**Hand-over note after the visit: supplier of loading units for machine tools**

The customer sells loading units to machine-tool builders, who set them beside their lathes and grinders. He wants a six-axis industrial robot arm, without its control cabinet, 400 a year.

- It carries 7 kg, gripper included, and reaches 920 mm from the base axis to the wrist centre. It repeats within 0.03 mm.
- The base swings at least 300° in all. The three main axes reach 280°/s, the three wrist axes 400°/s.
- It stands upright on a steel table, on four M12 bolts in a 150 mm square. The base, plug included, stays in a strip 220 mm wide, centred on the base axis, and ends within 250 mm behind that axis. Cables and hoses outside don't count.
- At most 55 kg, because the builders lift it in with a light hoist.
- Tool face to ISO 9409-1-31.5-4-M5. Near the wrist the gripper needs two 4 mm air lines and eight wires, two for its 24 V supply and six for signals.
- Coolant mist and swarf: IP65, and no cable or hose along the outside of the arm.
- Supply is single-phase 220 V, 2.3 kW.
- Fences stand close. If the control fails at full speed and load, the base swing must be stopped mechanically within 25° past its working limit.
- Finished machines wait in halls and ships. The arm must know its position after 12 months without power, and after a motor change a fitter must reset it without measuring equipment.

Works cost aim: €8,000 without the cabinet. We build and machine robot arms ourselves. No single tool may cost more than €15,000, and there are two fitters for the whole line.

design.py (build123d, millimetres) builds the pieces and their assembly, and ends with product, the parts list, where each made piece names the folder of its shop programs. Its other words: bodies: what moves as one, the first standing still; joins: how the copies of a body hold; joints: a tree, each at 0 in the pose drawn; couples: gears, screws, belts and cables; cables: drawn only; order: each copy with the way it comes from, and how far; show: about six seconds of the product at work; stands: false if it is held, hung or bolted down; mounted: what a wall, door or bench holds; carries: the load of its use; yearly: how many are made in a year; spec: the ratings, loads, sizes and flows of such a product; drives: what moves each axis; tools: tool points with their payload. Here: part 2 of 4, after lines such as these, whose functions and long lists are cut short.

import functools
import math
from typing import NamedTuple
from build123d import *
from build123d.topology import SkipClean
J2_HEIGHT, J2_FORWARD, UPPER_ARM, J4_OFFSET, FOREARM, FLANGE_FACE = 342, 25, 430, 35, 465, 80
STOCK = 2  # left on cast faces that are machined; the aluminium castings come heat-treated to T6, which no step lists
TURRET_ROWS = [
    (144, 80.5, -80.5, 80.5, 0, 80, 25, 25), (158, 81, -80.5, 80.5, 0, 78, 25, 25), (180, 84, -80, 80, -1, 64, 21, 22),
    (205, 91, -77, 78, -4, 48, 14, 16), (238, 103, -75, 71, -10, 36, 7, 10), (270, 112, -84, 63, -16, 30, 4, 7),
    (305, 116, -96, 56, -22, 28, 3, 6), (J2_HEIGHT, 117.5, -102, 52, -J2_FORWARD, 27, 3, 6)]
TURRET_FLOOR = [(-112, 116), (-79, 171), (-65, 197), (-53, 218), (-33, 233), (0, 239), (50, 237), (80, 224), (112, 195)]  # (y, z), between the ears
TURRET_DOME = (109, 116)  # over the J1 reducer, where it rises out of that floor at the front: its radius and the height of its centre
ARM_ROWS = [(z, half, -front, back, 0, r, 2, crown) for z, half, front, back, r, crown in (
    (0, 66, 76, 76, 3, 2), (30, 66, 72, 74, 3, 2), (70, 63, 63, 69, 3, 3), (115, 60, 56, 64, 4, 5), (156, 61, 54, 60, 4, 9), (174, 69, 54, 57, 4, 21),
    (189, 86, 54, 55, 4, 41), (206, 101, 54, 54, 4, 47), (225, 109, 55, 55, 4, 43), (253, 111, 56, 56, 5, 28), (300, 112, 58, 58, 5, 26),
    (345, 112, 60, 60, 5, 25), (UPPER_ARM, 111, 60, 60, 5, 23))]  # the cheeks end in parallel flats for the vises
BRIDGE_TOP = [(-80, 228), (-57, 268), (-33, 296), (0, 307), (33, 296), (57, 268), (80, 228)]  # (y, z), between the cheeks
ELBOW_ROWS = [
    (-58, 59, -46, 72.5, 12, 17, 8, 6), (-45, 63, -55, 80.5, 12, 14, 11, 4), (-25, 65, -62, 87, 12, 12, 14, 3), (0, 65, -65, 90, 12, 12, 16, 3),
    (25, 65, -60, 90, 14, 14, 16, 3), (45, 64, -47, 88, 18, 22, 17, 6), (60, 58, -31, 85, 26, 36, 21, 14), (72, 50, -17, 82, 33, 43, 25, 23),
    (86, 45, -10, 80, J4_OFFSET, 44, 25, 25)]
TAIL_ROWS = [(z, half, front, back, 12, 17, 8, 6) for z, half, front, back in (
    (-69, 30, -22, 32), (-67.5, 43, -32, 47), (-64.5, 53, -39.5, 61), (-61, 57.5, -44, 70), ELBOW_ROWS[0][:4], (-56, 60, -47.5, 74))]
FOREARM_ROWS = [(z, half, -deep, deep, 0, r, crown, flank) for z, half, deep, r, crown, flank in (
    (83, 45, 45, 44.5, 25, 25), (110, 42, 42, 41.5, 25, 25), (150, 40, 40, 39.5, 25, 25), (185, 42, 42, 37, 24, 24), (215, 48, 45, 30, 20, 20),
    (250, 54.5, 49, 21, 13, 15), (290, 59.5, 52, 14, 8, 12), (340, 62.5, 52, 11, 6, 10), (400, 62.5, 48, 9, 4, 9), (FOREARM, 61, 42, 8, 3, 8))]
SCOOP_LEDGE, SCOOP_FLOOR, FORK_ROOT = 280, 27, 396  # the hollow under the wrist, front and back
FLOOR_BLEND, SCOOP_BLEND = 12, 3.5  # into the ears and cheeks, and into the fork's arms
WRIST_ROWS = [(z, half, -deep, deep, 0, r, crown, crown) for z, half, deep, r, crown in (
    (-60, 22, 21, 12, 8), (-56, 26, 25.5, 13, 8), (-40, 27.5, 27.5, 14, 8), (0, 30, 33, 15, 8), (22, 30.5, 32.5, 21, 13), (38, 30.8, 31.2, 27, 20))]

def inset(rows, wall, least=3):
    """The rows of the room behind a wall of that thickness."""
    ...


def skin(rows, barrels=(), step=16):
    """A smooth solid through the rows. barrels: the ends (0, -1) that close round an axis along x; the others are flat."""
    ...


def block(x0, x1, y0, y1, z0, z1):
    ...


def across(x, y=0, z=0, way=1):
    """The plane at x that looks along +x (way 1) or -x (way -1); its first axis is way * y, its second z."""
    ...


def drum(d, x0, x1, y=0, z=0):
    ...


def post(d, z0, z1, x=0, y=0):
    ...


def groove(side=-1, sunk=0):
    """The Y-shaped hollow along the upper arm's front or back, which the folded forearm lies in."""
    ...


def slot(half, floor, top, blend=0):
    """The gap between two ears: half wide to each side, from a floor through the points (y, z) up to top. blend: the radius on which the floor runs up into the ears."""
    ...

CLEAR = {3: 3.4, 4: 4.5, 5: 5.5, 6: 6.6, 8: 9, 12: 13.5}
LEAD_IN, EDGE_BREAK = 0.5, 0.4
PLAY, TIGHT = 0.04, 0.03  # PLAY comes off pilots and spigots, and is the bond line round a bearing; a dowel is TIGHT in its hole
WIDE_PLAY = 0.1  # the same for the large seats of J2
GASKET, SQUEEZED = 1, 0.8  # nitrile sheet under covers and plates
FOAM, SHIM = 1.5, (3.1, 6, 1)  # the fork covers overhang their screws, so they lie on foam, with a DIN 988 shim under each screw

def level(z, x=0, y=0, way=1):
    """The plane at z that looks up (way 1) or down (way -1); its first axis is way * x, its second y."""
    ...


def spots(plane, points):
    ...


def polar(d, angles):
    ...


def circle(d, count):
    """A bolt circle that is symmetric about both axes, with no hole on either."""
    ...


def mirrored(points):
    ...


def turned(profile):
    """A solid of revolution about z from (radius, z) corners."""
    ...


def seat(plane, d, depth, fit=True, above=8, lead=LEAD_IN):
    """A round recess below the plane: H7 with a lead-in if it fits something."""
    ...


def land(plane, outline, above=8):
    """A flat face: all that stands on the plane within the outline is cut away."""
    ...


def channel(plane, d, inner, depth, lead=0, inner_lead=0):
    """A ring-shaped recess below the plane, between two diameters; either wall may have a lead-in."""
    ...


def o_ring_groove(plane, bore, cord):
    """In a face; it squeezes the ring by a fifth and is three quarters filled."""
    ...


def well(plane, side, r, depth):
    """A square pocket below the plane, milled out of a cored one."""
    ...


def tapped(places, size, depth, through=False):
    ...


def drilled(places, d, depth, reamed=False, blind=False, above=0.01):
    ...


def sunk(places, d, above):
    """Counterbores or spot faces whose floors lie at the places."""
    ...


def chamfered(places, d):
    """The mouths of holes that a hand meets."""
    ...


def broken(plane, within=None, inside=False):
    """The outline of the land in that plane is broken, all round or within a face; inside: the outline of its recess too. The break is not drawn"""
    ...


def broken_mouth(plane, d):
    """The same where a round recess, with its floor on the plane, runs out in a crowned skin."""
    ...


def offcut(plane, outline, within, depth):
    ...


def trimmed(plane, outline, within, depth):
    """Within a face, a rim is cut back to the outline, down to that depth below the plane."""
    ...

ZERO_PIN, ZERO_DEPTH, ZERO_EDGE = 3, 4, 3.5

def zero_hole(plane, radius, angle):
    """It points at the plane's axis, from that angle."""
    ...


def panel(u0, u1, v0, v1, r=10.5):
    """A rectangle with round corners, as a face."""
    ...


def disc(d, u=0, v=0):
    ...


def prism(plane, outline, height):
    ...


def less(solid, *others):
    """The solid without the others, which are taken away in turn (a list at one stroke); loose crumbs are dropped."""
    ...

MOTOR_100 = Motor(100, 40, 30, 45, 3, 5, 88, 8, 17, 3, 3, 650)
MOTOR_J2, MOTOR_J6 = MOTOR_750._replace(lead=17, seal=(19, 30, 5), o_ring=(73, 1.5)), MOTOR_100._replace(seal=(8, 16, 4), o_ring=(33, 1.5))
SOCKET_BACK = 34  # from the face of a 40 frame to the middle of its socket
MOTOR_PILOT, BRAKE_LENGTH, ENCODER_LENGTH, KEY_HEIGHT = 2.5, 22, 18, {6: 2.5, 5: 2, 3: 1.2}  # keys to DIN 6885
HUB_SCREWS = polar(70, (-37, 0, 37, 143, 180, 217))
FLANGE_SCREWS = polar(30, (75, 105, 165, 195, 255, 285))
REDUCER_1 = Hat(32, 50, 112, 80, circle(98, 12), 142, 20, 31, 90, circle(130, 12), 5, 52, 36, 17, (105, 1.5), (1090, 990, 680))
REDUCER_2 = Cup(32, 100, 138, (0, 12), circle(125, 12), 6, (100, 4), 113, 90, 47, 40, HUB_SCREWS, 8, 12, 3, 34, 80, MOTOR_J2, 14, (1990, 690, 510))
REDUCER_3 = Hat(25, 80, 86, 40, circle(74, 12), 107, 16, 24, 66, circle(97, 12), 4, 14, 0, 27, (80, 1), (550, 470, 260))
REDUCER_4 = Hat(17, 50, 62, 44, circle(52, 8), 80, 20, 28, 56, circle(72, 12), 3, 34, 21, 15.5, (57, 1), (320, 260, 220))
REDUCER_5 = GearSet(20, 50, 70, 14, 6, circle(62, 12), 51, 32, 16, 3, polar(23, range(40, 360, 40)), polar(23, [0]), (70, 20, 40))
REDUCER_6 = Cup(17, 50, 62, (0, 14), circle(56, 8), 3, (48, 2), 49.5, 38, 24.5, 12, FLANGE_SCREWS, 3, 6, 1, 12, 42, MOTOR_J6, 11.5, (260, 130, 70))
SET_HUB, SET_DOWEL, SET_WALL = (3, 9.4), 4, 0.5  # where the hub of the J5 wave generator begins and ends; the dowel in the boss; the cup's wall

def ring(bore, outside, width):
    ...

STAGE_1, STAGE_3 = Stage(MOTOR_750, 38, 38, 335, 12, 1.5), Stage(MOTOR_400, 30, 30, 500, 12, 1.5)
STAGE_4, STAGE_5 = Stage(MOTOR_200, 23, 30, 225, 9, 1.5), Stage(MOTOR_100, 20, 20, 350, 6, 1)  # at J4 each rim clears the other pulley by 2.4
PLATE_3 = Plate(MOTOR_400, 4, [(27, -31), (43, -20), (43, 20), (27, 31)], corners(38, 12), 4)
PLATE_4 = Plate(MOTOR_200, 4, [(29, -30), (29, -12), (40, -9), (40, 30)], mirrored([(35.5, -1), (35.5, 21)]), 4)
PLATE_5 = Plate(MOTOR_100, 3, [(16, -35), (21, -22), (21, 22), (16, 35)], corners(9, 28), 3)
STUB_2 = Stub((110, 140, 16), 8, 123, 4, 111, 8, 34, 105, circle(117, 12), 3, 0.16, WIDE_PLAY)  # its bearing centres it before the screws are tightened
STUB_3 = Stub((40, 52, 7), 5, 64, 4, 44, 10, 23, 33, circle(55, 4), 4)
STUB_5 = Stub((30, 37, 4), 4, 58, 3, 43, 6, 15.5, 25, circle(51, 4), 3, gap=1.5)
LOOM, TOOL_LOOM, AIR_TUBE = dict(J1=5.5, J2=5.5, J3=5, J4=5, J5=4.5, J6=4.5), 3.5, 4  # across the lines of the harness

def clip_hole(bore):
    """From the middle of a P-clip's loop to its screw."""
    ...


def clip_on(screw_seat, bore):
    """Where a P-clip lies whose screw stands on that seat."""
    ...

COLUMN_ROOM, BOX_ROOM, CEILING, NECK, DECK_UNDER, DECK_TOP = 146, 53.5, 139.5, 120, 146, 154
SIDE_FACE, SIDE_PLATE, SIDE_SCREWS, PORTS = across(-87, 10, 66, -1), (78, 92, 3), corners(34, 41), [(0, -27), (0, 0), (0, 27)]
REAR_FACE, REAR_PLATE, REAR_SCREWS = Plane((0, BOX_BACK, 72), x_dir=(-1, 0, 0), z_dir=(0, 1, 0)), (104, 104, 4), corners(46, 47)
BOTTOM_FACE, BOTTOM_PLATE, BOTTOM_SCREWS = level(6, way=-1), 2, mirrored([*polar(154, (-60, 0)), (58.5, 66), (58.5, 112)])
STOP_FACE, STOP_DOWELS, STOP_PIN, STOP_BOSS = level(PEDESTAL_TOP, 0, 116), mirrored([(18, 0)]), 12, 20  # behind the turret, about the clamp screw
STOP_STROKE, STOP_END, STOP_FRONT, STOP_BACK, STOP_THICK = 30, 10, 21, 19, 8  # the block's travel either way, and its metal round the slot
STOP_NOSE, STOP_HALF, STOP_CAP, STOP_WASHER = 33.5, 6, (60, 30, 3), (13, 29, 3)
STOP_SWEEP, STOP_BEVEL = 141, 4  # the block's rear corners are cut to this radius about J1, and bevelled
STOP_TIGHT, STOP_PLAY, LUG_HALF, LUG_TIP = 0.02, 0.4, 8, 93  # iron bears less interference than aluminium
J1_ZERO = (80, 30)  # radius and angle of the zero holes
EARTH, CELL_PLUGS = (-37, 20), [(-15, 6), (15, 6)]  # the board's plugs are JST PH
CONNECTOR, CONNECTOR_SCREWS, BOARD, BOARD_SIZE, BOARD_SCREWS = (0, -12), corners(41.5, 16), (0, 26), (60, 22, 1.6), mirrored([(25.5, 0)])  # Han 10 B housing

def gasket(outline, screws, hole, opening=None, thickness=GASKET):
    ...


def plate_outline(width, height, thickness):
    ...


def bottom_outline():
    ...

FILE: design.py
def make_bottom_plate():
    with BuildPart() as plate:
        with BuildSketch():
            add(bottom_outline())
            with Locations(*BOTTOM_SCREWS):
                Circle(CLEAR[4] / 2, mode=Mode.SUBTRACT)
        extrude(amount=BOTTOM_PLATE)
    return plate.part


def make_side_plate():
    with BuildPart() as plate:
        with BuildSketch():
            add(plate_outline(*SIDE_PLATE))
            with Locations(*SIDE_SCREWS):
                Circle(CLEAR[4] / 2, mode=Mode.SUBTRACT)
            with Locations(*PORTS):
                Circle(6.15, mode=Mode.SUBTRACT)
        extrude(amount=SIDE_PLATE[2])
    return plate.part


def make_connector_plate():
    thick = REAR_PLATE[2]
    with BuildPart() as plate:
        with BuildSketch():
            add(plate_outline(*REAR_PLATE))
            with Locations(*REAR_SCREWS):
                Circle(CLEAR[4] / 2, mode=Mode.SUBTRACT)
            with Locations(CONNECTOR):
                RectangleRounded(61, 35, 2, mode=Mode.SUBTRACT)
        extrude(amount=thick)
        tapped(spots(level(thick, *CONNECTOR), CONNECTOR_SCREWS), 4, thick, through=True)
        tapped(spots(level(thick), [EARTH]), 4, thick, through=True)
        drilled(spots(level(thick, *BOARD), BOARD_SCREWS), 4.2, thick + 0.01)
    return plate.part


def make_stop_block():
    """A friction buffer, guided by two dowels and clamped dry between pedestal and cap with 34 kN (M12, 82 N m).
    The turret's lug meets its nose at 170.8 degrees either way. It stands the drive's peak torque (3.2 kN) and slides from 10.2 kN (two faces, mu 0.15), or 13 kN
    with the dowels' drag. Its stroke, 20 degrees of J1, so takes up 306 to 400 J; arm, 7 kg and rotor have 163 J at full reach and 280 degrees/s,
    and a motor that still pushes at its peak adds up to 98 J. After a crash it is set back.
    The upper arm, leaning right down, swings over it: so its rear corners are bevelled, its cap is thin and its screw has a button head."""
    reach = STOP_DOWELS[0][0] + STOP_STROKE
    end = reach + STOP_PIN / 2 + STOP_END
    with BuildPart() as stop:
        with BuildSketch() as flat:
            half = [(STOP_HALF, -STOP_NOSE), (STOP_HALF, -STOP_FRONT), (end, -STOP_FRONT), (end, STOP_BACK)]
            Polygon(*half, *[(-u, v) for u, v in half[::-1]], align=None)
            fillet([v for v in flat.vertices() if abs(v.X) > STOP_HALF + 1], 18)
            fillet([v for v in flat.vertices() if v.Y < 1 - STOP_NOSE], 5)
            fillet([v for v in flat.vertices() if abs(v.X) < STOP_HALF + 1 and abs(v.Y + STOP_FRONT) < 1], 1.5)
            SlotCenterToCenter(2 * reach, STOP_PIN + STOP_PLAY, mode=Mode.SUBTRACT)
        extrude(amount=STOP_THICK)
        under_arm = [(0, 0), (STOP_SWEEP, 0), (STOP_SWEEP, STOP_THICK - STOP_BEVEL), (STOP_SWEEP - STOP_BEVEL, STOP_THICK), (0, STOP_THICK)]
        add(Pos(0, -STOP_FACE.origin.Y) * turned(under_arm), mode=Mode.INTERSECT)
    return stop.part


def make_stop_cap():
    """The dowels keep it from sliding with the block. They have the same play in it as in the block's slot, and bear before the screw's shank does."""
    width, deep, thick = STOP_CAP
    with BuildPart() as cap:
        with BuildSketch():
            RectangleRounded(width, deep, 5)
            Circle(CLEAR[12] / 2, mode=Mode.SUBTRACT)
            with Locations(*STOP_DOWELS):
                Circle((STOP_PIN + STOP_PLAY) / 2, mode=Mode.SUBTRACT)
        extrude(amount=thick)
    return cap.part


def make_battery_board():
    """Two lithium cells, each through its own fuse and diode, feed six outputs, one for the turn counter of each encoder."""
    with BuildPart() as board:
        with BuildSketch():
            Rectangle(*BOARD_SIZE[:2])
            with Locations(*BOARD_SCREWS):
                Circle(1.6, mode=Mode.SUBTRACT)
        extrude(amount=BOARD_SIZE[2])
    return board.part


def connector_housing():
    """Han 10 B bulkhead housing with its insert and lever; the grip frame for the cables is left off."""
    with BuildPart() as housing:
        with BuildSketch(Plane.XY.offset(SQUEEZED)):
            add(panel(-46.5, 46.5, -21.5, 21.5, 4))
            with Locations(*CONNECTOR_SCREWS):
                Circle(CLEAR[4] / 2, mode=Mode.SUBTRACT)
        extrude(amount=4 - SQUEEZED)
        add([prism(level(4), panel(-36, 36, -21, 21, 4), 22 - SQUEEZED), prism(level(-7), panel(-29, 29, -16, 16, 2), 11), prism(level(4), panel(-30, 30, -15, 15, 2), 28)])
        add([block(way * 36, way * 36 + 2, -6, 6, 14, 40).moved(Pos(-2 * (way < 0), 0, 0)) for way in (1, -1)])
    return housing.part


def housing_seal():
    return gasket(panel(-46.5, 46.5, -21.5, 21.5, 4), CONNECTOR_SCREWS, CLEAR[4], panel(-30.5, 30.5, -17.5, 17.5, 2))


def hood_seal():
    return less(prism(level(0), panel(-35.5, 35.5, -20.5, 20.5, 5), GASKET), prism(level(0), panel(-30.5, 30.5, -15.5, 15.5, 2), GASKET))


def connector_hood():
    with BuildPart() as hood:
        add(prism(level(0), panel(-35.9, 35.9, -21, 21, 5), 34))
        fillet(hood.edges().group_by(Axis.Z)[-1], 4)
        with BuildSketch(Plane.XY.offset(34)):
            RegularPolygon(15, 6, major_radius=False)
        extrude(amount=7)
        add(turned([(0, 41), (13, 41), (13, 52), (10, 57), (0, 57)]))
        add(prism(level(0), panel(-30.1, 30.1, -15.1, 15.1, 2), 6.2), mode=Mode.SUBTRACT)
    return hood.part


TERMINAL = 2  # a ring terminal with its serrated washer


def ring_terminal():
    with BuildPart() as lug:
        add([ring(4.3, 8.5, TERMINAL), block(-2.2, 2.2, -13, -3, 0, TERMINAL), block(-2.2, 2.2, -13, -6, 0, 4)])
    return lug.part


def air_union():
    return turned([(2, -16), (6, -16), (6, 0), (9.5, 0), (9.5, 3), (8, 4.5), (4, 4.5), (4, 2), (2, 2)])


def vent():
    return turned([(0, -12), (6, -12), (6, 0), (9.5, 0), (9.5, 3), (8, 4.5), (4, 4.5), (4, 2), (0, 2)])


def blind_standoff():
    return turned([(0, 0), (2.12, 0), (2.12, 8), (1.5, 8), (1.5, 2), (0, 2)])


def thin_nut():
    with BuildPart() as nut:
        with BuildSketch():
            RegularPolygon(9, 6, major_radius=False)
            Circle(6, mode=Mode.SUBTRACT)
        extrude(amount=6)
    return nut.part


def cell():
    return turned([(0, 0), (7.25, 0), (7.25, 49), (2.5, 49), (2.5, 50.5), (0, 50.5)])


def cell_socket():
    """It is drawn with the cell's plug in it, on z = 0."""
    return prism(level(0), panel(-6, 6, -3, 3, 1), 6)


def cell_clip():
    """A spring clip for one AA cell, with an adhesive foot on z = 0; the cell lies along y."""
    with BuildPart() as clip:
        with BuildSketch(Plane.XZ):
            with Locations((0, 10)):
                Circle(8.3)
            Rectangle(15, 2, align=(Align.CENTER, Align.MIN))
            with Locations((0, 10)):
                Circle(7.23, mode=Mode.SUBTRACT)
                Rectangle(11, 12, align=(Align.CENTER, Align.MIN), mode=Mode.SUBTRACT)
        extrude(amount=12, both=True)
    return clip.part


# ---------------------------------------------------------------- turret
TURRET_UNDER, TURRET_WALL, EAR, EAR_LAND, EAR_SILL = 146, 7, 63, 96, 240
J1_SEAT, J1_SEAL = DECK_TOP + REDUCER_1.face, (NECK, 145, 7)
HUB_SEAT, HUB_FLANGE, HUB_THICK, HUB_SPIGOT, HUB_DISH, HUB_SUNK = 98, 116, 14, 86, (84, 6), 6.5
HUB_RIM_SCREWS = polar(101, (-42, -14, 14, 42, 138, 166, 194, 222))
EAR_SCREWS = [*polar(136, (0, 90, 180)), (33, -86), (-68, -88)]
BADGE, COVER_WALL, COVER_BOSS, SEAM = (25, 9), 4, 13, 0.5
EAR_GRIP, CHEEK_GRIP, TAIL_GRIP, FORK_GRIP = 4, 3.5, 3, 3.5  # from the land to the heads of each cover's screws


def at_j2(x, way=1):
    return across(x, -J2_FORWARD, J2_HEIGHT, way)


def spun(plane, angle):
    return Plane(plane.location * Rot(0, 0, angle))


EAR_PAD, EAR_FLOOR, EAR_BUNDLE = at_j2(-EAR - STUB_2.wall, -1), at_j2(-EAR - 9.5, -1), 16
EAR_CLIP_SCREW = spun(spots(EAR_FLOOR, [(16.5, -68.5)])[0], 60)  # the clip aims the J2 loop into the wide back of the ear
EAR_CLIP = clip_on(EAR_CLIP_SCREW, EAR_BUNDLE)
EAR_EARTH = spun(spots(EAR_FLOOR, [(38, -60)])[0], -30)  # the stud is clear of the J2 loop
J2_ZERO = 75.5  # the radius of the zero holes
EAR_BOSSES = [EAR_CLIP_SCREW, EAR_EARTH]


def badge(plane, height, size=BADGE):
    """A raised oval pad, with draft; the badge on it is left off."""
    return Solid.make_loft([Wire([Edge.make_ellipse(size[0] - less_by, size[1] - less_by, plane.offset(up))]) for up, less_by in ((0, -0.1 * height), (height, 0))])


def bosses(places, d, below, above):
    """Screw bosses that stand through a land, straight below it and widening with draft above."""
    return [place.location * turned([(0, -below), (d / 2, -below), (d / 2, -STOCK), (d / 2 + 0.04 * above, above), (0, above)]) for place in places]


@functools.cache
def turret_skin():
    return skin(TURRET_ROWS, (-1,))


@functools.cache
def turret_outside():
    lug = Solid.make_loft([Wire.make_polygon([(x, -74, 147 + d), (x, d - LUG_TIP, 147 + d), (x, d - LUG_TIP, 155 - d), (x, -74, 174 - d)])
                           for x, d in ((-LUG_HALF, 0.3), (0, 0), (LUG_HALF, 0.3))], True)
    return turret_skin().fuse(lug, badge(Plane((104, -14, 262), x_dir=(0, 1, 0), z_dir=(1, 0, -0.25)), 8))


@functools.cache
def turret_hollows():
    """A sleeve round the hub shuts the room off from the gap between the ears."""
    wall = TURRET_WALL
    room = less(skin(inset(TURRET_ROWS, wall), (-1,)), slot(EAR + wall, [(max(y, 0.93 * y), z - wall - 0.02 * abs(y)) for y, z in TURRET_FLOOR], 450),
                block(-150, 150, -150, 150, 100, J1_SEAT + 14), drum(160, HUB_SEAT - 14, 150, -J2_FORWARD, J2_HEIGHT), block(-150, 4 - EAR_LAND, -150, 150, 100, EAR_SILL + 9),
                drum(STUB_2.flange, -EAR - STUB_2.wall - STOCK, 0, -J2_FORWARD, J2_HEIGHT), bosses(spots(at_j2(-EAR_LAND, -1), EAR_SCREWS), 11, 30, 30),
                drum(HUB_SPIGOT + 8, EAR, HUB_SEAT, -J2_FORWARD, J2_HEIGHT), bosses(EAR_BOSSES, 14, 6, STOCK))
    gap = less(slot(EAR, TURRET_FLOOR, 450, FLOOR_BLEND), Pos(0, 0, TURRET_DOME[1]) * Solid.make_sphere(TURRET_DOME[0]))
    return [room, gap, turned([(0, 125), (69.5, 125), (69.5, J1_SEAT - STOCK), (43, J1_SEAT - STOCK), (43, J1_SEAT + 16), (0, J1_SEAT + 16)]),
            at_j2(0).location * turned([(0, 50), (41, 50), (41, HUB_SEAT + STOCK), (56, HUB_SEAT + STOCK), (56, 135), (0, 135)]),
            drum(STUB_2.pilot - 2 * STOCK, -85, -50, -J2_FORWARD, J2_HEIGHT), block(-135, -EAR_LAND - STOCK, -125, 75, EAR_SILL, 440)]


@functools.cache
def turret_casting():
    return less(turret_outside(), *turret_hollows())


def make_turret():
    u, under, ear, pad = REDUCER_1, level(TURRET_UNDER, way=-1), at_j2(-EAR_LAND, -1), EAR_PAD
    with BuildPart() as turret:
        add(turret_casting(), clean=False)
        land(under, disc(190), STOCK + 0.5)
        broken(under, panel(-110, 110, -79.5, 110))
        seat(under, u.flange + 1, J1_SEAT - TURRET_UNDER, fit=False, above=0.01)
        seat(under, J1_SEAL[1], J1_SEAL[2] + 0.5)
        seat(level(J1_SEAT, way=-1), u.boss, 15)
        tapped(spots(level(J1_SEAT, way=-1), u.out), u.screw, 10)
        seat(at_j2(HUB_SEAT + HUB_THICK), HUB_FLANGE + 1, HUB_THICK, fit=False)
        broken_mouth(at_j2(HUB_SEAT), HUB_FLANGE + 1)
        seat(at_j2(HUB_SEAT), HUB_SPIGOT, HUB_SEAT - EAR + 0.5)
        tapped(spots(at_j2(HUB_SEAT), HUB_RIM_SCREWS), 6, 14, through=True)
        land(ear, panel(-110, 95, EAR_SILL - J2_HEIGHT + 0.1, 95), STOCK + 0.5)
        broken(ear, panel(-120, 120, EAR_SILL - J2_HEIGHT + 5, 95))
        tapped(spots(ear, EAR_SCREWS), 4, 9)
        land(pad, disc(STUB_2.flange + 1), STOCK + 0.5)
        seat(pad, STUB_2.pilot, STUB_2.wall + 0.5)
        tapped(spots(pad, STUB_2.holes), STUB_2.screw, STUB_2.wall, through=True)
        sunk(EAR_BOSSES, 16, STOCK + 0.5)
        tapped(EAR_BOSSES[:1], 3, 5)
        tapped([EAR_EARTH], 4, 5)
        zero_hole(level(TURRET_UNDER + ZERO_EDGE), *J1_ZERO)
        zero_hole(at_j2(EAR + ZERO_EDGE), J2_ZERO, 180)
    return turret.part


def hub_profile():
    r, s, p, c, low = HUB_FLANGE / 2, HUB_SPIGOT / 2 - WIDE_PLAY / 2, REDUCER_2.recess / 2 - PLAY / 2, LEAD_IN, J2_SEAT + REDUCER_2.face - HUB_SEAT
    dish, floor = HUB_DISH[0] / 2, HUB_THICK - HUB_DISH[1]
    return [(0, floor), (dish, floor), (dish + 1 - c, HUB_THICK - c), (dish + 1, HUB_THICK), (r - 1, HUB_THICK), (r, HUB_THICK - 1), (r, 0), (s, 0), (s, low + 1), (s - 1, low), (p, low),
            (p, low - 3 + c), (p - c, low - 3), (0, low - 3)]


def make_j2_hub():
    """It goes in from outside and ties the J2 output to the right ear."""
    floor = HUB_THICK - HUB_DISH[1]
    with BuildPart() as hub:
        add(turned(hub_profile()))
        drilled(spots(level(floor), HUB_SCREWS), CLEAR[8], floor + HUB_SEAT - J2_SEAT - REDUCER_2.face + 0.01)
        sunk(spots(level(HUB_THICK - HUB_SUNK), HUB_RIM_SCREWS), 11, HUB_SUNK + 0.01)
        drilled(spots(level(HUB_THICK - HUB_SUNK), HUB_RIM_SCREWS), CLEAR[6], HUB_THICK - HUB_SUNK + 0.01)
        chamfered(spots(level(HUB_THICK), HUB_RIM_SCREWS), 11)
    return hub.part


def cover_features(face, screws, size, grip, outline, gap=SQUEEZED):
    """A cover is faced where it lies on its land, and its screws are sunk from outside."""
    land(Plane(face.offset(gap).origin, face.x_dir, -face.z_dir), outline, STOCK + gap + 0.5)
    sunk(spots(face.offset(grip), screws), 1.9 * size + 0.9, 22)
    drilled(spots(face.offset(grip), screws), CLEAR[size], grip - gap + 0.01)


def cover_gasket(casting, face, screws, hole, gap=SQUEEZED, thickness=GASKET):
    """It has the outline of its cover's rim."""
    rim = face.offset(gap)
    return gasket([rim.to_local_coords(f) for f in (casting & rim.location * panel(-600, 600, -600, 600)).faces()], screws, hole, thickness=thickness)


@functools.cache
def ear_cover_pattern():
    room = less(skin(inset(TURRET_ROWS, COVER_WALL), (-1,)), block(-150, 150, -150, 150, 100, EAR_SILL + 9), bosses(spots(at_j2(-EAR_LAND, -1), EAR_SCREWS), COVER_BOSS, 30, 30))
    return turret_skin() & block(-150, STOCK - EAR_LAND, -150, 150, EAR_SILL + SEAM, 450), room


@functools.cache
def ear_cover_casting():
    return less(*ear_cover_pattern())


def make_ear_cover():
    with BuildPart() as cover:
        add(ear_cover_casting(), clean=False)
        cover_features(at_j2(-EAR_LAND, -1), EAR_SCREWS, 4, EAR_GRIP, panel(-115, 115, -125, 125))
    return cover.part


def make_ear_gasket():
    return cover_gasket(ear_cover_casting(), at_j2(-EAR_LAND, -1), EAR_SCREWS, CLEAR[4])


# ---------------------------------------------------------------- upper arm, left cheek and their covers
BARREL, CHEEK, CHEEK_LAND, CHEEK_STEP, ARM_WALL, CHEEK_WALL = 61, 62, 93, 179, 6.5, 8
J2_SEAT, J3_FIXED, J3_FLOOR, J3_TEETH = REDUCER_2.setback, 68, 76, 82
BARREL_CORE, J3_ZERO = STUB_2.bearing[1] - 2 * STOCK, (59, 90)
J3_MOTOR = UPPER_ARM - STAGE_3.centres
CHEEK_SCREWS = [(0, UPPER_ARM + 53), *mirrored([(53, 415), (53, 338), (49.5, 264), (22, 209)])]
JOINT_SCREWS, JOINT_DOWELS, JOINT_WALL, JOINT_WINDOW = mirrored([(15, 222), (34, 247), (21, 284)]), [(0, 213), (0, 293)], 12.5, (44, 252)
CHEEK_FLOOR, CHEEK_BUNDLE, CHEEK_CLIPS = across(-CHEEK - CHEEK_WALL, way=-1), 13, [(1.5, 325)]
CHEEK_CLIP_SCREWS = [(u + clip_hole(CHEEK_BUNDLE), v) for u, v in CHEEK_CLIPS]
CHEEK_BADGES = (UPPER_ARM - 105, UPPER_ARM - 148)
RIM_SQUARE, BARREL_SQUARE, CHEEK_FREE = 243, 65, 270  # rims meet the skin squarely above this z, and the barrel's faces below that; above the last the left cheek stands free
# A cheek cover's crown would run out in a knife edge round its lower end, which is trimmed to a land 1 high
TRIM_TIP, TRIM_ARCS, TRIM_FLANK, TRIM_END, TRIM_DEPTH = 198, ((54, 30), (42, 36)), 40, 252, 2.5  # each arc: radius and angle


@functools.cache
def arm_skin():
    return skin(ARM_ROWS, (0, -1))


@functools.cache
def arm_outside():
    return less(arm_skin(), groove(-1), groove(1))


@functools.cache
def arm_room():
    """One room runs from the barrel up the waist into both cheeks."""
    sunk_top = [(y * 0.92, z - ARM_WALL) for y, z in BRIDGE_TOP]
    rows = [(z, half + 8 * (z > BRIDGE_TOP[0][1]), *rest) for z, half, *rest in inset(ARM_ROWS, ARM_WALL)]  # the cheeks' walls run straight out to their rims
    rims = [block(*sorted((way * (CHEEK_LAND + 4), way * 150)), -99, 99, 150, 520) for way in (1, -1)]
    return less(skin(rows, (0, -1)), rims, slot(CHEEK + CHEEK_WALL, sunk_top, 520), groove(-1, ARM_WALL), groove(1, ARM_WALL),
                [boss for way in (1, -1) for boss in bosses(spots(across(way * CHEEK_LAND, way=way), CHEEK_SCREWS), 11, 24, 30)])


@functools.cache
def upper_arm_hollows():
    u, shoulder = REDUCER_2, STUB_2.seat[1] + 5 - BARREL
    room = less(arm_room(), block(-150, JOINT_WALL - CHEEK, -99, 99, CHEEK_STEP - 14, 520), drum(149, -STOCK, 99), drum(149, -99, shoulder),
                drum(112, CHEEK - 1, J3_FLOOR + STOCK, 0, UPPER_ARM), block(CHEEK + 4, J3_FLOOR + STOCK, -70, 70, 228, 299))
    bore = across(0).location * turned([(0, -85), (BARREL_CORE / 2, -85), (BARREL_CORE / 2, shoulder + 2), (33, shoulder + 2), (33, J2_SEAT + STOCK),
                                          (u.flange / 2 - 1.5, J2_SEAT + STOCK), (u.flange / 2 - 1.5, 85), (0, 85)])
    return [room, slot(CHEEK, BRIDGE_TOP, 520, FLOOR_BLEND), bore, prism(across(CHEEK - 5, 0, J3_MOTOR), panel(-32, 32, -33, 33, 5), 30), drum(36, 50, 85, 0, UPPER_ARM),
            drum(JOINT_WINDOW[0], -70, -40, 0, JOINT_WINDOW[1]), block(CHEEK_LAND + STOCK, 130, -80, 80, 150, 510),
            block(-130, -CHEEK - STOCK, -80, 80, CHEEK_STEP, 510).fuse(block(-130, 1 - CHEEK, -80, 80, 312, 510))]


@functools.cache
def upper_arm_casting():
    return less(arm_outside(), *upper_arm_hollows())


def make_upper_arm():
    u, right, left, joint, floor = REDUCER_2, across(BARREL), across(-BARREL, way=-1), across(-CHEEK, way=-1), across(J3_FLOOR)
    with BuildPart() as arm:
        add(upper_arm_casting(), clean=False)
        land(right, panel(-95, 95, -95, 125), 6)
        seat(right, u.flange + 1, BARREL - J2_SEAT, fit=False, above=0.01)
        seat(across(J2_SEAT), u.rear[0], u.rear[1])
        seat(across(J2_SEAT - u.rear[1]), u.motor.pilot, J2_SEAT - u.rear[1] + STOCK + 0.5, lead=0)
        tapped(spots(across(J2_SEAT), u.fixed), u.screw, J2_SEAT + STOCK, through=True)
        land(across(CHEEK_LAND), panel(-80, 80, 165, 510), STOCK + 0.5)
        broken(across(CHEEK_LAND), panel(-80, 80, RIM_SQUARE, 510))
        tapped(spots(across(CHEEK_LAND), CHEEK_SCREWS), 4, 8)
        land(floor, disc(90, 0, UPPER_ARM), STOCK + 0.5)
        drilled(spots(across(J3_FLOOR, 0, UPPER_ARM), REDUCER_3.fixed), CLEAR[4], J3_FLOOR - CHEEK + 0.01)
        land(floor, panel(-43.5, 43.5, J3_MOTOR - 36, J3_MOTOR + 48), CHEEK_LAND - J3_FLOOR + 1)
        tapped(spots(across(J3_FLOOR, 0, J3_MOTOR), PLATE_3.slots), PLATE_3.screw, 9)
        land(left, panel(-95, 95, -95, 125), 6)
        for face in (right, left):
            broken(face, panel(-95, 95, -95, BARREL_SQUARE))
        seat(left, *STUB_2.seat)
        land(across(0, way=-1), disc(106), STOCK + 0.5)
        o_ring_groove(across(0, way=-1), *u.motor.o_ring)
        tapped(spots(across(0, way=-1), u.motor.holes), u.motor.screw, J2_SEAT - u.rear[1], through=True)
        land(joint, panel(-80, 80, CHEEK_STEP + 0.1, 330), STOCK + 0.5)
        tapped(spots(joint, JOINT_SCREWS), 6, JOINT_WALL, through=True)
        drilled(spots(joint, JOINT_DOWELS), 6 - TIGHT, 9, reamed=True, blind=True)
        seat(across(CHEEK, 0, UPPER_ARM, -1), REDUCER_3.body + 1, J3_FIXED - CHEEK, fit=False, above=0.01)
        seat(across(J3_FIXED, 0, UPPER_ARM, -1), REDUCER_3.pilot, J3_FLOOR - J3_FIXED + 0.5)
        zero_hole(across(BARREL - ZERO_EDGE), J2_ZERO, 190)
    return arm.part


@functools.cache
def left_cheek_outside():
    return arm_outside() & block(-130, STOCK - CHEEK, -80, 80, CHEEK_STEP + SEAM, 510)


@functools.cache
def left_cheek_hollows():
    room = less(arm_room(), block(-CHEEK - CHEEK_WALL - 1, 150, -99, 99, -99, 520), drum(STUB_3.flange + 8, -CHEEK - STUB_3.wall - STOCK, 0, 0, UPPER_ARM))
    return [room, drum(STUB_3.pilot - 2 * STOCK, -85, -50, 0, UPPER_ARM), drum(JOINT_WINDOW[0], -85, -50, 0, JOINT_WINDOW[1]), block(-130, -CHEEK_LAND - STOCK, -80, 80, 150, 510)]


@functools.cache
def left_cheek_casting():
    return less(left_cheek_outside(), *left_cheek_hollows())


def make_left_cheek():
    rim, pad, heads = across(-CHEEK_LAND, way=-1), across(-CHEEK - STUB_3.wall, 0, UPPER_ARM, -1), spots(CHEEK_FLOOR, JOINT_SCREWS)
    with BuildPart() as cheek:
        add(left_cheek_casting(), clean=False)
        land(across(-CHEEK), panel(-80, 80, 150, 510), STOCK + 0.5)
        broken(across(-CHEEK), panel(-80, 80, CHEEK_FREE, 510))
        drilled(spots(across(-CHEEK), JOINT_DOWELS), 6.02, CHEEK_WALL + 1.5, reamed=True)
        land(rim, panel(-80, 80, 165, 510), STOCK + 0.5)
        broken(rim, panel(-80, 80, RIM_SQUARE, 510))
        tapped(spots(rim, CHEEK_SCREWS), 4, 8)
        land(pad, disc(STUB_3.flange + 14), STOCK + 0.5)
        seat(pad, STUB_3.pilot, STUB_3.wall + 0.5)
        tapped(spots(pad, STUB_3.holes), STUB_3.screw, STUB_3.wall, through=True)
        sunk(heads, 12, 25)
        drilled(heads, CLEAR[6], CHEEK_WALL + 0.01)
        land(CHEEK_FLOOR, panel(-14, 25, 312, 338), 1.5)
        tapped(spots(CHEEK_FLOOR, CHEEK_CLIP_SCREWS), 3, 5)
        zero_hole(across(-CHEEK - ZERO_EDGE, 0, UPPER_ARM), *J3_ZERO)
    return cheek.part


@functools.cache
def cheek_cover_pattern():
    room = less(skin(inset(ARM_ROWS, COVER_WALL), (0, -1)), bosses(spots(across(CHEEK_LAND), CHEEK_SCREWS), COVER_BOSS, 24, 30))
    return (arm_skin() & block(CHEEK_LAND - STOCK, 130, -80, 80, 150, 510)).fuse(*(badge(across(107, 0, z), 7) for z in CHEEK_BADGES)), room


@functools.cache
def cheek_cover_casting():
    return less(*cheek_cover_pattern())


@functools.cache
def cheek_trim():
    """The plane of the cover's rim, the outline of its lower end, the zone that is trimmed, and the depth."""
    with BuildSketch() as outline:
        with BuildLine():
            start, heading = (0, TRIM_TIP), (1, 0)
            for radius, angle in TRIM_ARCS:
                arc = JernArc(start, heading, radius, angle)
                start, heading = arc @ 1, arc % 1
            end = start + heading * TRIM_FLANK
            Polyline(start, end, (0, end.Y))
            mirror(about=Plane.YZ)
        make_face()
    return across(CHEEK_LAND + SQUEEZED, way=-1), outline.face(), panel(-80, 80, 170, TRIM_END), TRIM_DEPTH


def make_cheek_cover():
    trim = cheek_trim()
    with BuildPart() as cover:
        add(cheek_cover_casting(), clean=False)
        trimmed(*trim)
        cover_features(across(CHEEK_LAND), CHEEK_SCREWS, 4, CHEEK_GRIP, panel(-80, 80, -510, 510))
    return cover.part


def make_cheek_gasket():
    return cover_gasket(less(cheek_cover_casting(), offcut(*cheek_trim())), across(CHEEK_LAND), CHEEK_SCREWS, CLEAR[4])


# ---------------------------------------------------------------- elbow
ELBOW_HALF, ELBOW_TOP, ELBOW_WALL, ELBOW_BARREL, TAIL = 60, 84, 5, 117, ELBOW_ROWS[0][0]
J3_SEAT, J4_FIXED, J4_DECK, J4_MOTOR_FACE, J4_TEETH = J3_FIXED - REDUCER_3.face, 57, 8, 26, 32
J4_MOTOR = (-5, J4_OFFSET - math.sqrt(STAGE_4.centres ** 2 - 5 ** 2))
J4_LEDGE = level(J4_MOTOR_FACE + PLATE_4.thickness, *J4_MOTOR, -1)
TAIL_FACE, TAIL_SCREWS = level(TAIL, way=-1), mirrored([(41, -33), (43, 58)])
ELBOW_BUNDLE, ELBOW_CLIP_SCREW = 13, Plane((-31, 60, 0), x_dir=(0, 1, 0), z_dir=(0, 0, -1))  # the clip hangs under a rib
ELBOW_CLIP = clip_on(spun(ELBOW_CLIP_SCREW, -20), ELBOW_BUNDLE)
DRAIN, DRAIN_D = Plane((0, 85.5, J4_FIXED + 1.5), z_dir=(0, 1, 0)), 4  # it empties the well round the J4 reducer
J4_ZERO = 300  # the angle of the zero holes


def barrel(d, half):
    """A joint's barrel along x, with draft both ways from its middle."""
    end = d / 2 - half * math.tan(math.radians(1.1))
    return across(0).location * turned([(0, -half), (end, -half), (d / 2, 0), (end, half), (0, half)])


@functools.cache
def elbow_outside():
    return skin([(TAIL - STOCK, 58, -44.5, 71, *ELBOW_ROWS[0][4:]), *ELBOW_ROWS], step=9).fuse(barrel(ELBOW_BARREL + 2, ELBOW_HALF + STOCK))

@functools.cache
def elbow_hollows():
    u, rows = REDUCER_3, inset(ELBOW_ROWS, ELBOW_WALL)
    rails = [prism(level(J4_LEDGE.origin.Z - STOCK), panel(*span, J4_MOTOR[1] - 9, J4_MOTOR[1] + 26, 3), 30) for span in ((25.5, 45), (-60, -35.5))]
    rib = prism(ELBOW_CLIP_SCREW.offset(-10), panel(-5, 5, -31, 6, 3), 10)
    room = less(skin([(TAIL - 20, *rows[0][1:]), *rows], step=12), block(54, 99, -99, 99, -99, 99), block(-99, -53, -99, 99, -99, 99), drum(ELBOW_BARREL + 1, J3_SEAT - 8, 70),
                drum(66, -70, STUB_3.seat[1] + 2 - ELBOW_HALF), block(-99, 99, -99, 99, J4_FIXED - J4_DECK - STOCK, 99), *rails, rib,
                bosses(spots(TAIL_FACE, TAIL_SCREWS), 10, 14, 22))
    right = across(0).location * turned([(0, 30), (u.boss / 2 - STOCK, 30), (u.boss / 2 - STOCK, J3_SEAT + STOCK), (u.flange / 2 - 1.5, J3_SEAT + STOCK), (u.flange / 2 - 1.5, 80), (0, 80)])
    top = Pos(0, J4_OFFSET) * turned([(0, 40), (20, 40), (20, J4_FIXED + STOCK), (38.5, J4_FIXED + STOCK), (38.5, 105), (0, 105)])
    return [room, right, top, drum(48, -80, -45)]


@functools.cache
def elbow_casting():
    return less(elbow_outside(), *elbow_hollows())


def make_elbow():
    u, right, left, top, deck = REDUCER_3, across(ELBOW_HALF), across(-ELBOW_HALF, way=-1), level(ELBOW_TOP, 0, J4_OFFSET), level(J4_FIXED, 0, J4_OFFSET)
    with BuildPart() as elbow:
        add(elbow_casting(), clean=False)
        land(right, panel(-85, 110, -80, 85), 6)
        seat(right, u.flange + 1, ELBOW_HALF - J3_SEAT, fit=False, above=0.01)
        seat(across(J3_SEAT), u.boss, 8.5)
        tapped(spots(across(J3_SEAT), u.out), u.screw, 9.5)
        land(left, panel(-110, 85, -80, 85), 6)
        seat(left, *STUB_3.seat)
        land(top, disc(115), STOCK + 0.5)
        seat(top, REDUCER_4.flange + 1, ELBOW_TOP - J4_FIXED, fit=False, above=0.01)
        seat(deck, REDUCER_4.pilot, J4_DECK + STOCK + 0.5)
        drilled(spots(deck, REDUCER_4.fixed), CLEAR[3], J4_DECK + STOCK + 0.01)
        land(TAIL_FACE, panel(-80, 80, -70, 100), STOCK + 0.5)
        tapped(spots(TAIL_FACE, TAIL_SCREWS), 3, 7)
        land(level(J4_FIXED - J4_DECK, 0, J4_OFFSET, -1), disc(60), STOCK + 0.5)
        land(J4_LEDGE, panel(-40.7, 41, -17.5, 42), STOCK + 0.5)
        tapped(spots(J4_LEDGE, PLATE_4.slots), PLATE_4.screw, 9)
        tapped([ELBOW_CLIP_SCREW], 3, 5)
        drilled([DRAIN], DRAIN_D, 11, blind=True, above=2)
        zero_hole(across(ZERO_EDGE - ELBOW_HALF), *J3_ZERO)
        zero_hole(top.offset(-ZERO_EDGE), 47.5, J4_ZERO)
    return elbow.part


@functools.cache
def elbow_cover_pattern():
    floor = TAIL_ROWS[0][0] + COVER_WALL
    rows = [(z, half, front, back, 12, 14, 8, 6) for z, half, front, back in (
        (floor, 32, -26, 34), (floor + 1.5, 42, -32.5, 47), (floor + 4.5, 49.5, -37.5, 59), (TAIL, 52, -39.5, 64), (TAIL + 3, 54, -41, 66), (TAIL + 9, 55, -42, 68))]
    return skin(TAIL_ROWS, step=5), less(skin(rows, step=5), bosses(spots(TAIL_FACE, TAIL_SCREWS), 10, 14, 22))


@functools.cache
def elbow_cover_casting():
    return less(*elbow_cover_pattern())


def make_elbow_cover():
    with BuildPart() as cover:
        add(elbow_cover_casting(), clean=False)
        cover_features(TAIL_FACE, TAIL_SCREWS, 3, TAIL_GRIP, panel(-80, 80, -100, 100))
    return cover.part


def make_elbow_gasket():
    return cover_gasket(elbow_cover_casting(), TAIL_FACE, TAIL_SCREWS, CLEAR[3])


# ---------------------------------------------------------------- forearm and its covers
FOREARM_UNDER, FOREARM_WALL, FORK, FORK_LAND, FORK_SILL = J4_FIXED + REDUCER_4.face, 5, 32.5, 44.5, 230
J5_MOTOR_FACE, J5_TEETH, LEDGE_WALL = 39, 48.5, 9
J5_OUTPUT, J5_PILOT, J5_FLANGE = FORK_LAND - REDUCER_5.length, 56, 1.5  # the flexspline's seat; the pilot and the flange of the J5 housing
J5_SEAT, J5_CAP, J5_SKIRT = FORK_LAND - REDUCER_5.ring - J5_FLANGE, (73, 2.5), 2
J5_STEP = FORK_LAND - J5_SKIRT - 0.2  # under the skirt of the J5 cap
J5_MOTOR = FOREARM - STAGE_5.centres
FORK_SCREWS = mirrored([(39, 423), (44.5, 338), (32, 254)])
SIGNAL_OUTLET, AIR_OUTLETS, OUTLET_THREAD = [(0, -39)], mirrored([(9, 39)]), 12
FOREARM_BUNDLE, FOREARM_CLIP, FORK_BUNDLE, FORK_CLIP_SCREW = 9.5, across(-15, -3.5, 282, -1), LOOM["J6"], spun(across(-41, 36.5, 362, -1), 180)
FOREARM_CLIP_SCREW, FORK_CLIP = spots(FOREARM_CLIP, [(clip_hole(FOREARM_BUNDLE), 0)])[0], clip_on(FORK_CLIP_SCREW, FORK_BUNDLE)


def fork_gap(grow=0, ledge=0):
    """The gap between the fork's arms and the scoops that run down from it."""
    r, root = SCOOP_FLOOR - grow, FORK_ROOT - SCOOP_FLOOR
    with BuildSketch() as side:
        add(panel(-80, 80, SCOOP_LEDGE - ledge, 530, 5))
        add([disc(2 * r, 0, root), panel(-r, r, 200, root + 5, 5)], mode=Mode.SUBTRACT)
        fillet([v for v in side.vertices() if abs(v.X) < 40 and v.Y < SCOOP_LEDGE + 1], 4)
    half = FORK + (grow + 1.5 if grow else SCOOP_BLEND / 6)
    gap = prism(across(-half), side.face(), 2 * half)
    if grow:
        return gap
    return gap.fillet(SCOOP_BLEND, [edge for face in gap.faces().filter_by(Axis.X) for edge in face.edges()]) & block(-FORK, FORK, -99, 99, 200, 540)


@functools.cache
def forearm_outside():
    return skin(FOREARM_ROWS, (-1,))


def fork_bosses(way):
    return bosses(spots(across(way * FORK_LAND, way=way), FORK_SCREWS), 9, 13, 25)


@functools.cache
def forearm_hollows():
    room = less(skin(inset(FOREARM_ROWS, FOREARM_WALL), (-1,)), fork_gap(4.5, LEDGE_WALL), block(-60, 60, -60, 60, 60, FOREARM_UNDER + 12), drum(80, -FORK - STUB_5.wall - STOCK, 60, 0, FOREARM),
                prism(FOREARM_CLIP_SCREW.offset(-10), panel(-5, 12, -5, 5, 3), 10), prism(FORK_CLIP_SCREW.offset(-5), disc(10), 5),
                block(FORK + 1, J5_MOTOR_FACE + STOCK, -70, 70, J5_MOTOR - 40, J5_MOTOR + 60), fork_bosses(1) + fork_bosses(-1),
                *(block(*sorted((way * (FORK_LAND - 4), way * 80)), -60, 60, 150, FORK_SILL + 27) for way in (1, -1)))
    pilot, gears = J5_PILOT / 2 - STOCK, REDUCER_5.outside / 2 - STOCK
    right = across(0, 0, FOREARM).location * turned([(0, 20), (pilot, 20), (pilot, J5_SEAT + STOCK), (gears, J5_SEAT + STOCK), (gears, 50), (0, 50)])
    return [room, fork_gap(), post(REDUCER_4.boss - 2 * STOCK, 60, 110), prism(across(FORK - 4, 0, J5_MOTOR), panel(-21.5, 21.5, -22.5, 22.5, 4), 18),
            right, drum(STUB_5.pilot - 2 * STOCK, -48, -20, 0, FOREARM),
            *(block(*sorted((way * (FORK_LAND + STOCK), way * 75)), -70, 70, FORK_SILL, 520) for way in (1, -1))]


@functools.cache
def forearm_casting():
    return less(forearm_outside(), *forearm_hollows())


def make_forearm():
    u, under, pad, ledge = REDUCER_5, level(FOREARM_UNDER, way=-1), across(-FORK - STUB_5.wall, 0, FOREARM, -1), level(SCOOP_LEDGE)
    with BuildPart() as forearm:
        add(forearm_casting(), clean=False)
        land(under, disc(115), STOCK + 0.5)
        seat(under, REDUCER_4.boss, 12.5)
        tapped(spots(under, REDUCER_4.out), REDUCER_4.screw, 7)
        for way in (1, -1):
            land(across(way * FORK_LAND, way=way), panel(-70, 70, FORK_SILL + 0.1, 525), STOCK + 0.5)
            tapped(spots(across(way * FORK_LAND, way=way), FORK_SCREWS), 3, 7.5)
        seat(across(FORK_LAND, 0, FOREARM), J5_CAP[0] + 1, FORK_LAND - J5_STEP)
        seat(across(J5_STEP, 0, FOREARM), u.outside, J5_STEP - J5_SEAT, lead=0.3)
        seat(across(J5_SEAT, 0, FOREARM), J5_PILOT, J5_SEAT - FORK + 0.5, lead=0.3)
        tapped(spots(across(J5_SEAT, 0, FOREARM), u.fixed), 3, J5_SEAT - FORK, through=True)
        land(across(J5_MOTOR_FACE, 0, J5_MOTOR), panel(-26, 26, -45, 42), STOCK + 0.5)
        tapped(spots(across(J5_MOTOR_FACE, 0, J5_MOTOR), PLATE_5.slots), PLATE_5.screw, J5_MOTOR_FACE - FORK - 1, through=True)
        land(pad, disc(STUB_5.flange + 4), STOCK + 0.5)
        seat(pad, STUB_5.pilot, STUB_5.wall + 0.5)
        tapped(spots(pad, STUB_5.holes), STUB_5.screw, STUB_5.wall, through=True)
        tapped(spots(ledge, SIGNAL_OUTLET), 10, LEDGE_WALL, through=True)
        tapped(spots(ledge, AIR_OUTLETS), 8, LEDGE_WALL, through=True)
        tapped([FOREARM_CLIP_SCREW], 3, 5)
        tapped([FORK_CLIP_SCREW], 3, 5)
        zero_hole(level(FOREARM_UNDER + ZERO_EDGE), FOREARM_ROWS[0][1], J4_ZERO)
        zero_hole(across(-FORK - ZERO_EDGE, 0, FOREARM), FOREARM_ROWS[-1][3], 0)
    return forearm.part


@functools.cache
def fork_cover_pattern():
    room = less(skin(inset(FOREARM_ROWS, 3.5), (-1,)), block(-80, 80, -60, 60, 60, FORK_SILL + 12), fork_bosses(1))
    return (forearm_outside() & block(FORK_LAND - STOCK, 75, -70, 70, FORK_SILL + SEAM, 520)).fuse(badge(across(57.5, 0, FOREARM + 16), 4.5, (15, 5.5))), room


@functools.cache
def fork_cover_casting():
    return less(*fork_cover_pattern())


def make_fork_cover():
    with BuildPart() as cover:
        add(fork_cover_casting(), clean=False)
        cover_features(across(FORK_LAND), FORK_SCREWS, 3, FORK_GRIP, panel(-70, 70, -525, 525), SHIM[2])
    return cover.part


def make_fork_gasket():
    return cover_gasket(fork_cover_casting(), across(FORK_LAND), FORK_SCREWS, SHIM[1] + 0.1, SHIM[2], FOAM)


def outlet(thread, bore, d, height):
    """A fitting that screws into the ledge of a scoop."""
    with BuildPart() as fitting:
        with BuildSketch():
            RegularPolygon(d / 2, 6, major_radius=False)
        extrude(amount=4)
        add(turned([(0, -OUTLET_THREAD), (thread / 2, -OUTLET_THREAD), (thread / 2, 0), (d / 2 - 0.5, 0), (d / 2 - 0.5, height - 1), (d / 2 - 1.5, height), (0, height)]))
        add(post(bore, 5 if bore > 4 else -OUTLET_THREAD, height), mode=Mode.SUBTRACT)
    return fitting.part


# ---------------------------------------------------------------- J5 gear housing
# The wrist's hub runs in a crossed-roller bearing in the housing's nose, and a lip seal in the wrist runs on that nose. The input shaft has one bearing in the hub,
# which also centres the flexspline, and one in the cap, behind a second seal.
J5_ROLLER, J5_SEAL, J5_BALL, J5_INPUT_SEAL = (30, 41, 5), (45, 52, 4), (8, 16, 4), (8, 12, 3)
J5_CUP_ROOM, J5_WALL, J5_BALL_SUNK, J5_CAP_BOSS, J5_CAP_RIM, KEY_LENGTH = 53, 1.5, 2.5, 20, 2, 6
J5_CAP_BALL = J5_CAP[1] - J5_INPUT_SEAL[2] - J5_BALL[2]  # where the cap's boss ends, from its seat
J5_SHAFT_END = J5_MOTOR_FACE + MOTOR_100.stick_out - J5_OUTPUT
J5_KEYS = [across(MOTOR_100.shaft / 2, 0, z) for z in (sum(SET_HUB) / 2, J5_TEETH + STAGE_5.teeth_width / 2 - J5_OUTPUT)]
KEYWAY_DEPTH = MOTOR_100.key - KEY_HEIGHT[MOTOR_100.key]


def housing_profile():
    b, n, p, f, c = (J5_ROLLER[1] + PLAY) / 2, J5_SEAL[0] / 2, (J5_PILOT - PLAY) / 2, REDUCER_5.outside / 2 - 0.5, 0.3
    nose, under, shoulder = -J5_ROLLER[2], J5_SEAT - J5_OUTPUT, J5_ROLLER[1] / 2 - 1.5
    return [(b + c, nose), (n - c, nose), (n, nose + c), (n, 0), (p - c, 0), (p, c), (p, under), (f, under), (f, under + J5_FLANGE), (J5_CUP_ROOM / 2, under + J5_FLANGE),
            (J5_CUP_ROOM / 2, J5_WALL), (shoulder, J5_WALL), (shoulder, 0), (b, 0), (b, nose + c)]


def make_j5_housing():
    """The flexspline's seat is z = 0. Its flange is clamped under the circular spline."""
    with BuildPart() as housing:
        add(turned(housing_profile()))
        drilled(spots(level(J5_SEAT - J5_OUTPUT + J5_FLANGE), REDUCER_5.fixed), CLEAR[3], J5_FLANGE + 0.01)
    return housing.part


def cap_profile():
    r, top, s, boss, crown, c = J5_CAP[0] / 2, J5_CAP[1], J5_INPUT_SEAL[1] / 2, J5_CAP_BOSS / 2, J5_CUP_ROOM / 2 + 1, 0.3
    return [(s + c, top), (crown, top), (crown + top - J5_CAP_RIM, J5_CAP_RIM), (r - c, J5_CAP_RIM), (r, J5_CAP_RIM - c), (r, -J5_SKIRT),
            (boss, -J5_SKIRT), (boss, J5_CAP_BALL), (s, J5_CAP_BALL), (s, top - c)]


def make_j5_cap():
    """It lies on the circular spline at z = 0, and its skirt centres it there."""
    inside = level(0, way=-1)
    with BuildPart() as cap:
        add(turned(cap_profile()))
        channel(inside.offset(J5_SKIRT), REDUCER_5.outside, J5_CAP_BOSS, J5_SKIRT, lead=0.3)
        channel(inside, J5_CUP_ROOM, J5_CAP_BOSS, 0.5)
        seat(inside.offset(-J5_CAP_BALL), J5_BALL[1] + PLAY, J5_BALL[2], lead=0.3)
        drilled(spots(inside, REDUCER_5.fixed), CLEAR[3], J5_CAP_RIM + 0.01)
    return cap.part


def input_shaft_profile():
    r, low, collar, c = J5_BALL[0] / 2 - 0.005, -J5_BALL_SUNK, J5_BALL[0] / 2 + 1, 0.3
    return [(0, low), (r - c, low), (r, low + c), (r, low + J5_BALL[2]), (collar, low + J5_BALL[2]), (collar, SET_HUB[0]), (r, SET_HUB[0]), (r, J5_SHAFT_END - c),
            (r - c, J5_SHAFT_END), (0, J5_SHAFT_END)]


def make_j5_input_shaft():
    """One key drives the wave generator, the other takes the pulley."""
    with BuildPart() as shaft:
        add(turned(input_shaft_profile()))
        with BuildSketch(*J5_KEYS):
            SlotOverall(KEY_LENGTH, MOTOR_100.key, 90)
        extrude(amount=-KEYWAY_DEPTH, mode=Mode.SUBTRACT)
    return shaft.part


def parallel_key():
    with BuildPart() as key:
        with BuildSketch():
            SlotOverall(KEY_LENGTH - 0.03, MOTOR_100.key - 0.03, 90)
        extrude(amount=MOTOR_100.key)
    return key.part


# ---------------------------------------------------------------- wrist and tool flange
WRIST_HALF, WRIST_BARREL, WRIST_NOSE = FORK - STUB_5.gap, 76, 36
J6_MOTOR_FACE, ADAPTER_PILOT, ADAPTER_DOWEL, J6_ZERO = SOCKET_BACK, 50, polar(56, [270]), 90  # the motor's socket lies on the J5 axis
J6_SEAT, WRIST_ROOM, WRIST_FLOOR = J6_MOTOR_FACE + REDUCER_6.setback, MOTOR_100.frame + 2, J6_MOTOR_FACE - MOTOR_100.length - 1.5
J5_CLEAR, J5_SHOULDER = 1, 0.5  # between the wrist and the J5 housing; a bearing's shoulder stands this high, so that it touches one ring only
LOOM_BOSS, LOOM_HOLE, LOOM_BUSH = 23, 17, 5  # inside the J5 stub; the plug passes the hole, and a rubber bush in its mouth clamps the loom
FLANGE_BACK = J6_SEAT + REDUCER_6.face
FLANGE_D, FLANGE_PILOT, FLANGE_RECESS, FLANGE_STEP, FLANGE_CIRCLE, FLANGE_SUNK = 48, 40, 20, 6, 31.5, 6.5  # ISO 9409-1-31.5-4-M5


@functools.cache
def wrist_body_outside():
    return skin([*WRIST_ROWS, (40, *WRIST_ROWS[-1][1:])], step=8).fuse(barrel(WRIST_BARREL, WRIST_HALF + STOCK))


@functools.cache
def wrist_body_hollows():
    half = WRIST_ROOM / 2 - STOCK
    core = prism(level(WRIST_FLOOR + STOCK), panel(-half, half, -half, half, 8.5), 115)
    return [core.fillet(2, core.edges().group_by(Axis.Z)[0]), drum(LOOM_HOLE - 2 * STOCK, -48, -15)]


@functools.cache
def wrist_body_casting():
    return less(wrist_body_outside(), *wrist_body_hollows())


def make_wrist_body():
    u, hub, left, nose = REDUCER_5, across(J5_OUTPUT), across(-WRIST_HALF, way=-1), level(WRIST_NOSE)
    journal, _, width = J5_ROLLER
    with BuildPart() as body:
        add(wrist_body_casting(), clean=False)
        land(across(WRIST_HALF), disc(100), STOCK + 0.5)
        seat(across(WRIST_HALF), J5_PILOT + 2 * J5_CLEAR, WRIST_HALF - J5_OUTPUT, fit=False, above=0.01)
        channel(hub, J5_PILOT + 2 * J5_CLEAR, journal + 3, J5_CLEAR)
        channel(hub.offset(-J5_CLEAR), J5_SEAL[1], journal + 3, width + J5_SHOULDER - J5_CLEAR, lead=0.3)
        channel(hub, J5_SEAL[1] - 3, journal - PLAY / 2, width, inner_lead=0.3)
        seat(hub, J5_BALL[1] + PLAY, J5_BALL_SUNK, lead=0.3)
        seat(hub.offset(-J5_BALL_SUNK), J5_BALL[1] - 3, J5_SHOULDER, fit=False, above=0.01)
        tapped(spots(hub, u.out), 4, J5_OUTPUT - WRIST_ROOM / 2, through=True)
        drilled(spots(hub, u.dowel), SET_DOWEL - TIGHT, 6, reamed=True, blind=True)
        land(left, disc(100), STOCK + 0.5)
        channel(left, STUB_5.seat[0], LOOM_BOSS, STUB_5.seat[1], lead=0.3)
        channel(left.offset(-STUB_5.seat[1]), STUB_5.bearing[1] - 2.4, LOOM_BOSS, J5_SHOULDER)
        seat(left, LOOM_HOLE, WRIST_HALF - WRIST_ROOM / 2 + STOCK + 0.5)
        land(nose, panel(-45, 45, -45, 45), 4.5)
        seat(nose, ADAPTER_PILOT, WRIST_NOSE - J6_MOTOR_FACE + 0.5)
        well(nose, WRIST_ROOM, 10.5, WRIST_NOSE - WRIST_FLOOR)
        well(nose, WRIST_ROOM, 5.5, 12)  # the mouth takes the corners of the motor's flange and its screws
        tapped(spots(nose, REDUCER_6.fixed), 3, 8)
        drilled(spots(nose, ADAPTER_DOWEL), 3 - TIGHT, 5, reamed=True, blind=True)
        zero_hole(across(ZERO_EDGE - WRIST_HALF), WRIST_BARREL / 2, 0)
    return body.part


def loom_bush():
    """It is slit, and 0.4 over the hole and under the loom; its collar lies on z = 0."""
    r, bore = LOOM_HOLE / 2 + 0.2, FORK_BUNDLE / 2 - 0.2
    return turned([(bore, -LOOM_BUSH), (r - 0.7, -LOOM_BUSH), (r, 0.7 - LOOM_BUSH), (r, 0), (r + 2, 0), (r + 2, 1.5), (bore + 1, 1.5), (bore, 0.5)])


def adapter_profile():
    r, p, m, s, c = REDUCER_6.flange / 2, REDUCER_6.rear[0] / 2, MOTOR_100.pilot / 2, (ADAPTER_PILOT - PLAY) / 2, 0.3
    h, low = J6_SEAT - WRIST_NOSE, J6_MOTOR_FACE - WRIST_NOSE
    floor = h - REDUCER_6.rear[1] - 0.2
    return [(p + c, h), (r - c, h), (r, h - c), (r, c), (r - c, 0), (s, 0), (s, low + c), (s - c, low), (m + c, low), (m, low + c), (m, floor), (p, floor), (p, h - c)]


def make_j6_adapter():
    """It lies on the wrist's nose at z = 0; a pilot centres it there, and a dowel clocks it."""
    h, under = J6_SEAT - WRIST_NOSE, level(0, way=-1)
    motor_face = under.offset(WRIST_NOSE - J6_MOTOR_FACE)
    with BuildPart() as adapter:
        add(turned(adapter_profile()))
        o_ring_groove(motor_face, *MOTOR_J6.o_ring)
        tapped(spots(motor_face, MOTOR_J6.holes), MOTOR_J6.screw, 6)
        drilled(spots(under, REDUCER_6.fixed), CLEAR[3], h + 0.01)
        drilled(spots(under, ADAPTER_DOWEL), 3.02, 5, reamed=True, blind=True)
        zero_hole(level(h / 2), REDUCER_6.flange / 2, J6_ZERO)
    return adapter.part


def flange_profile():
    h, r, p, b, s, c = FLANGE_FACE - FLANGE_BACK, FLANGE_D / 2, FLANGE_PILOT / 2 - 0.01, FLANGE_RECESS / 2, REDUCER_6.recess / 2 - PLAY / 2, LEAD_IN
    step = h - FLANGE_STEP
    return [(0, step), (b, step), (b, h - c), (b + c, h), (p - c, h), (p, h - c), (p, step), (r - c, step), (r, step - c), (r, c), (r - c, 0), (s, 0), (s, c - 3), (s - c, -3), (0, -3)]


def make_tool_flange():
    h = FLANGE_FACE - FLANGE_BACK
    with BuildPart() as flange:
        add(turned(flange_profile()))
        tapped(spots(level(h), circle(FLANGE_CIRCLE, 4)), 5, h, through=True)
        drilled(spots(level(h), polar(FLANGE_CIRCLE, [0])), 5, 7, reamed=True, blind=True)
        sunk(spots(level(FLANGE_SUNK), FLANGE_SCREWS), 6, h - FLANGE_SUNK + 0.01)
        drilled(spots(level(FLANGE_SUNK), FLANGE_SCREWS), CLEAR[3], FLANGE_SUNK + 0.01)
        chamfered(spots(level(h), circle(FLANGE_CIRCLE, 4) + polar(FLANGE_CIRCLE, [0])), 5)
        chamfered(spots(level(h), FLANGE_SCREWS), 6)
    return flange.part
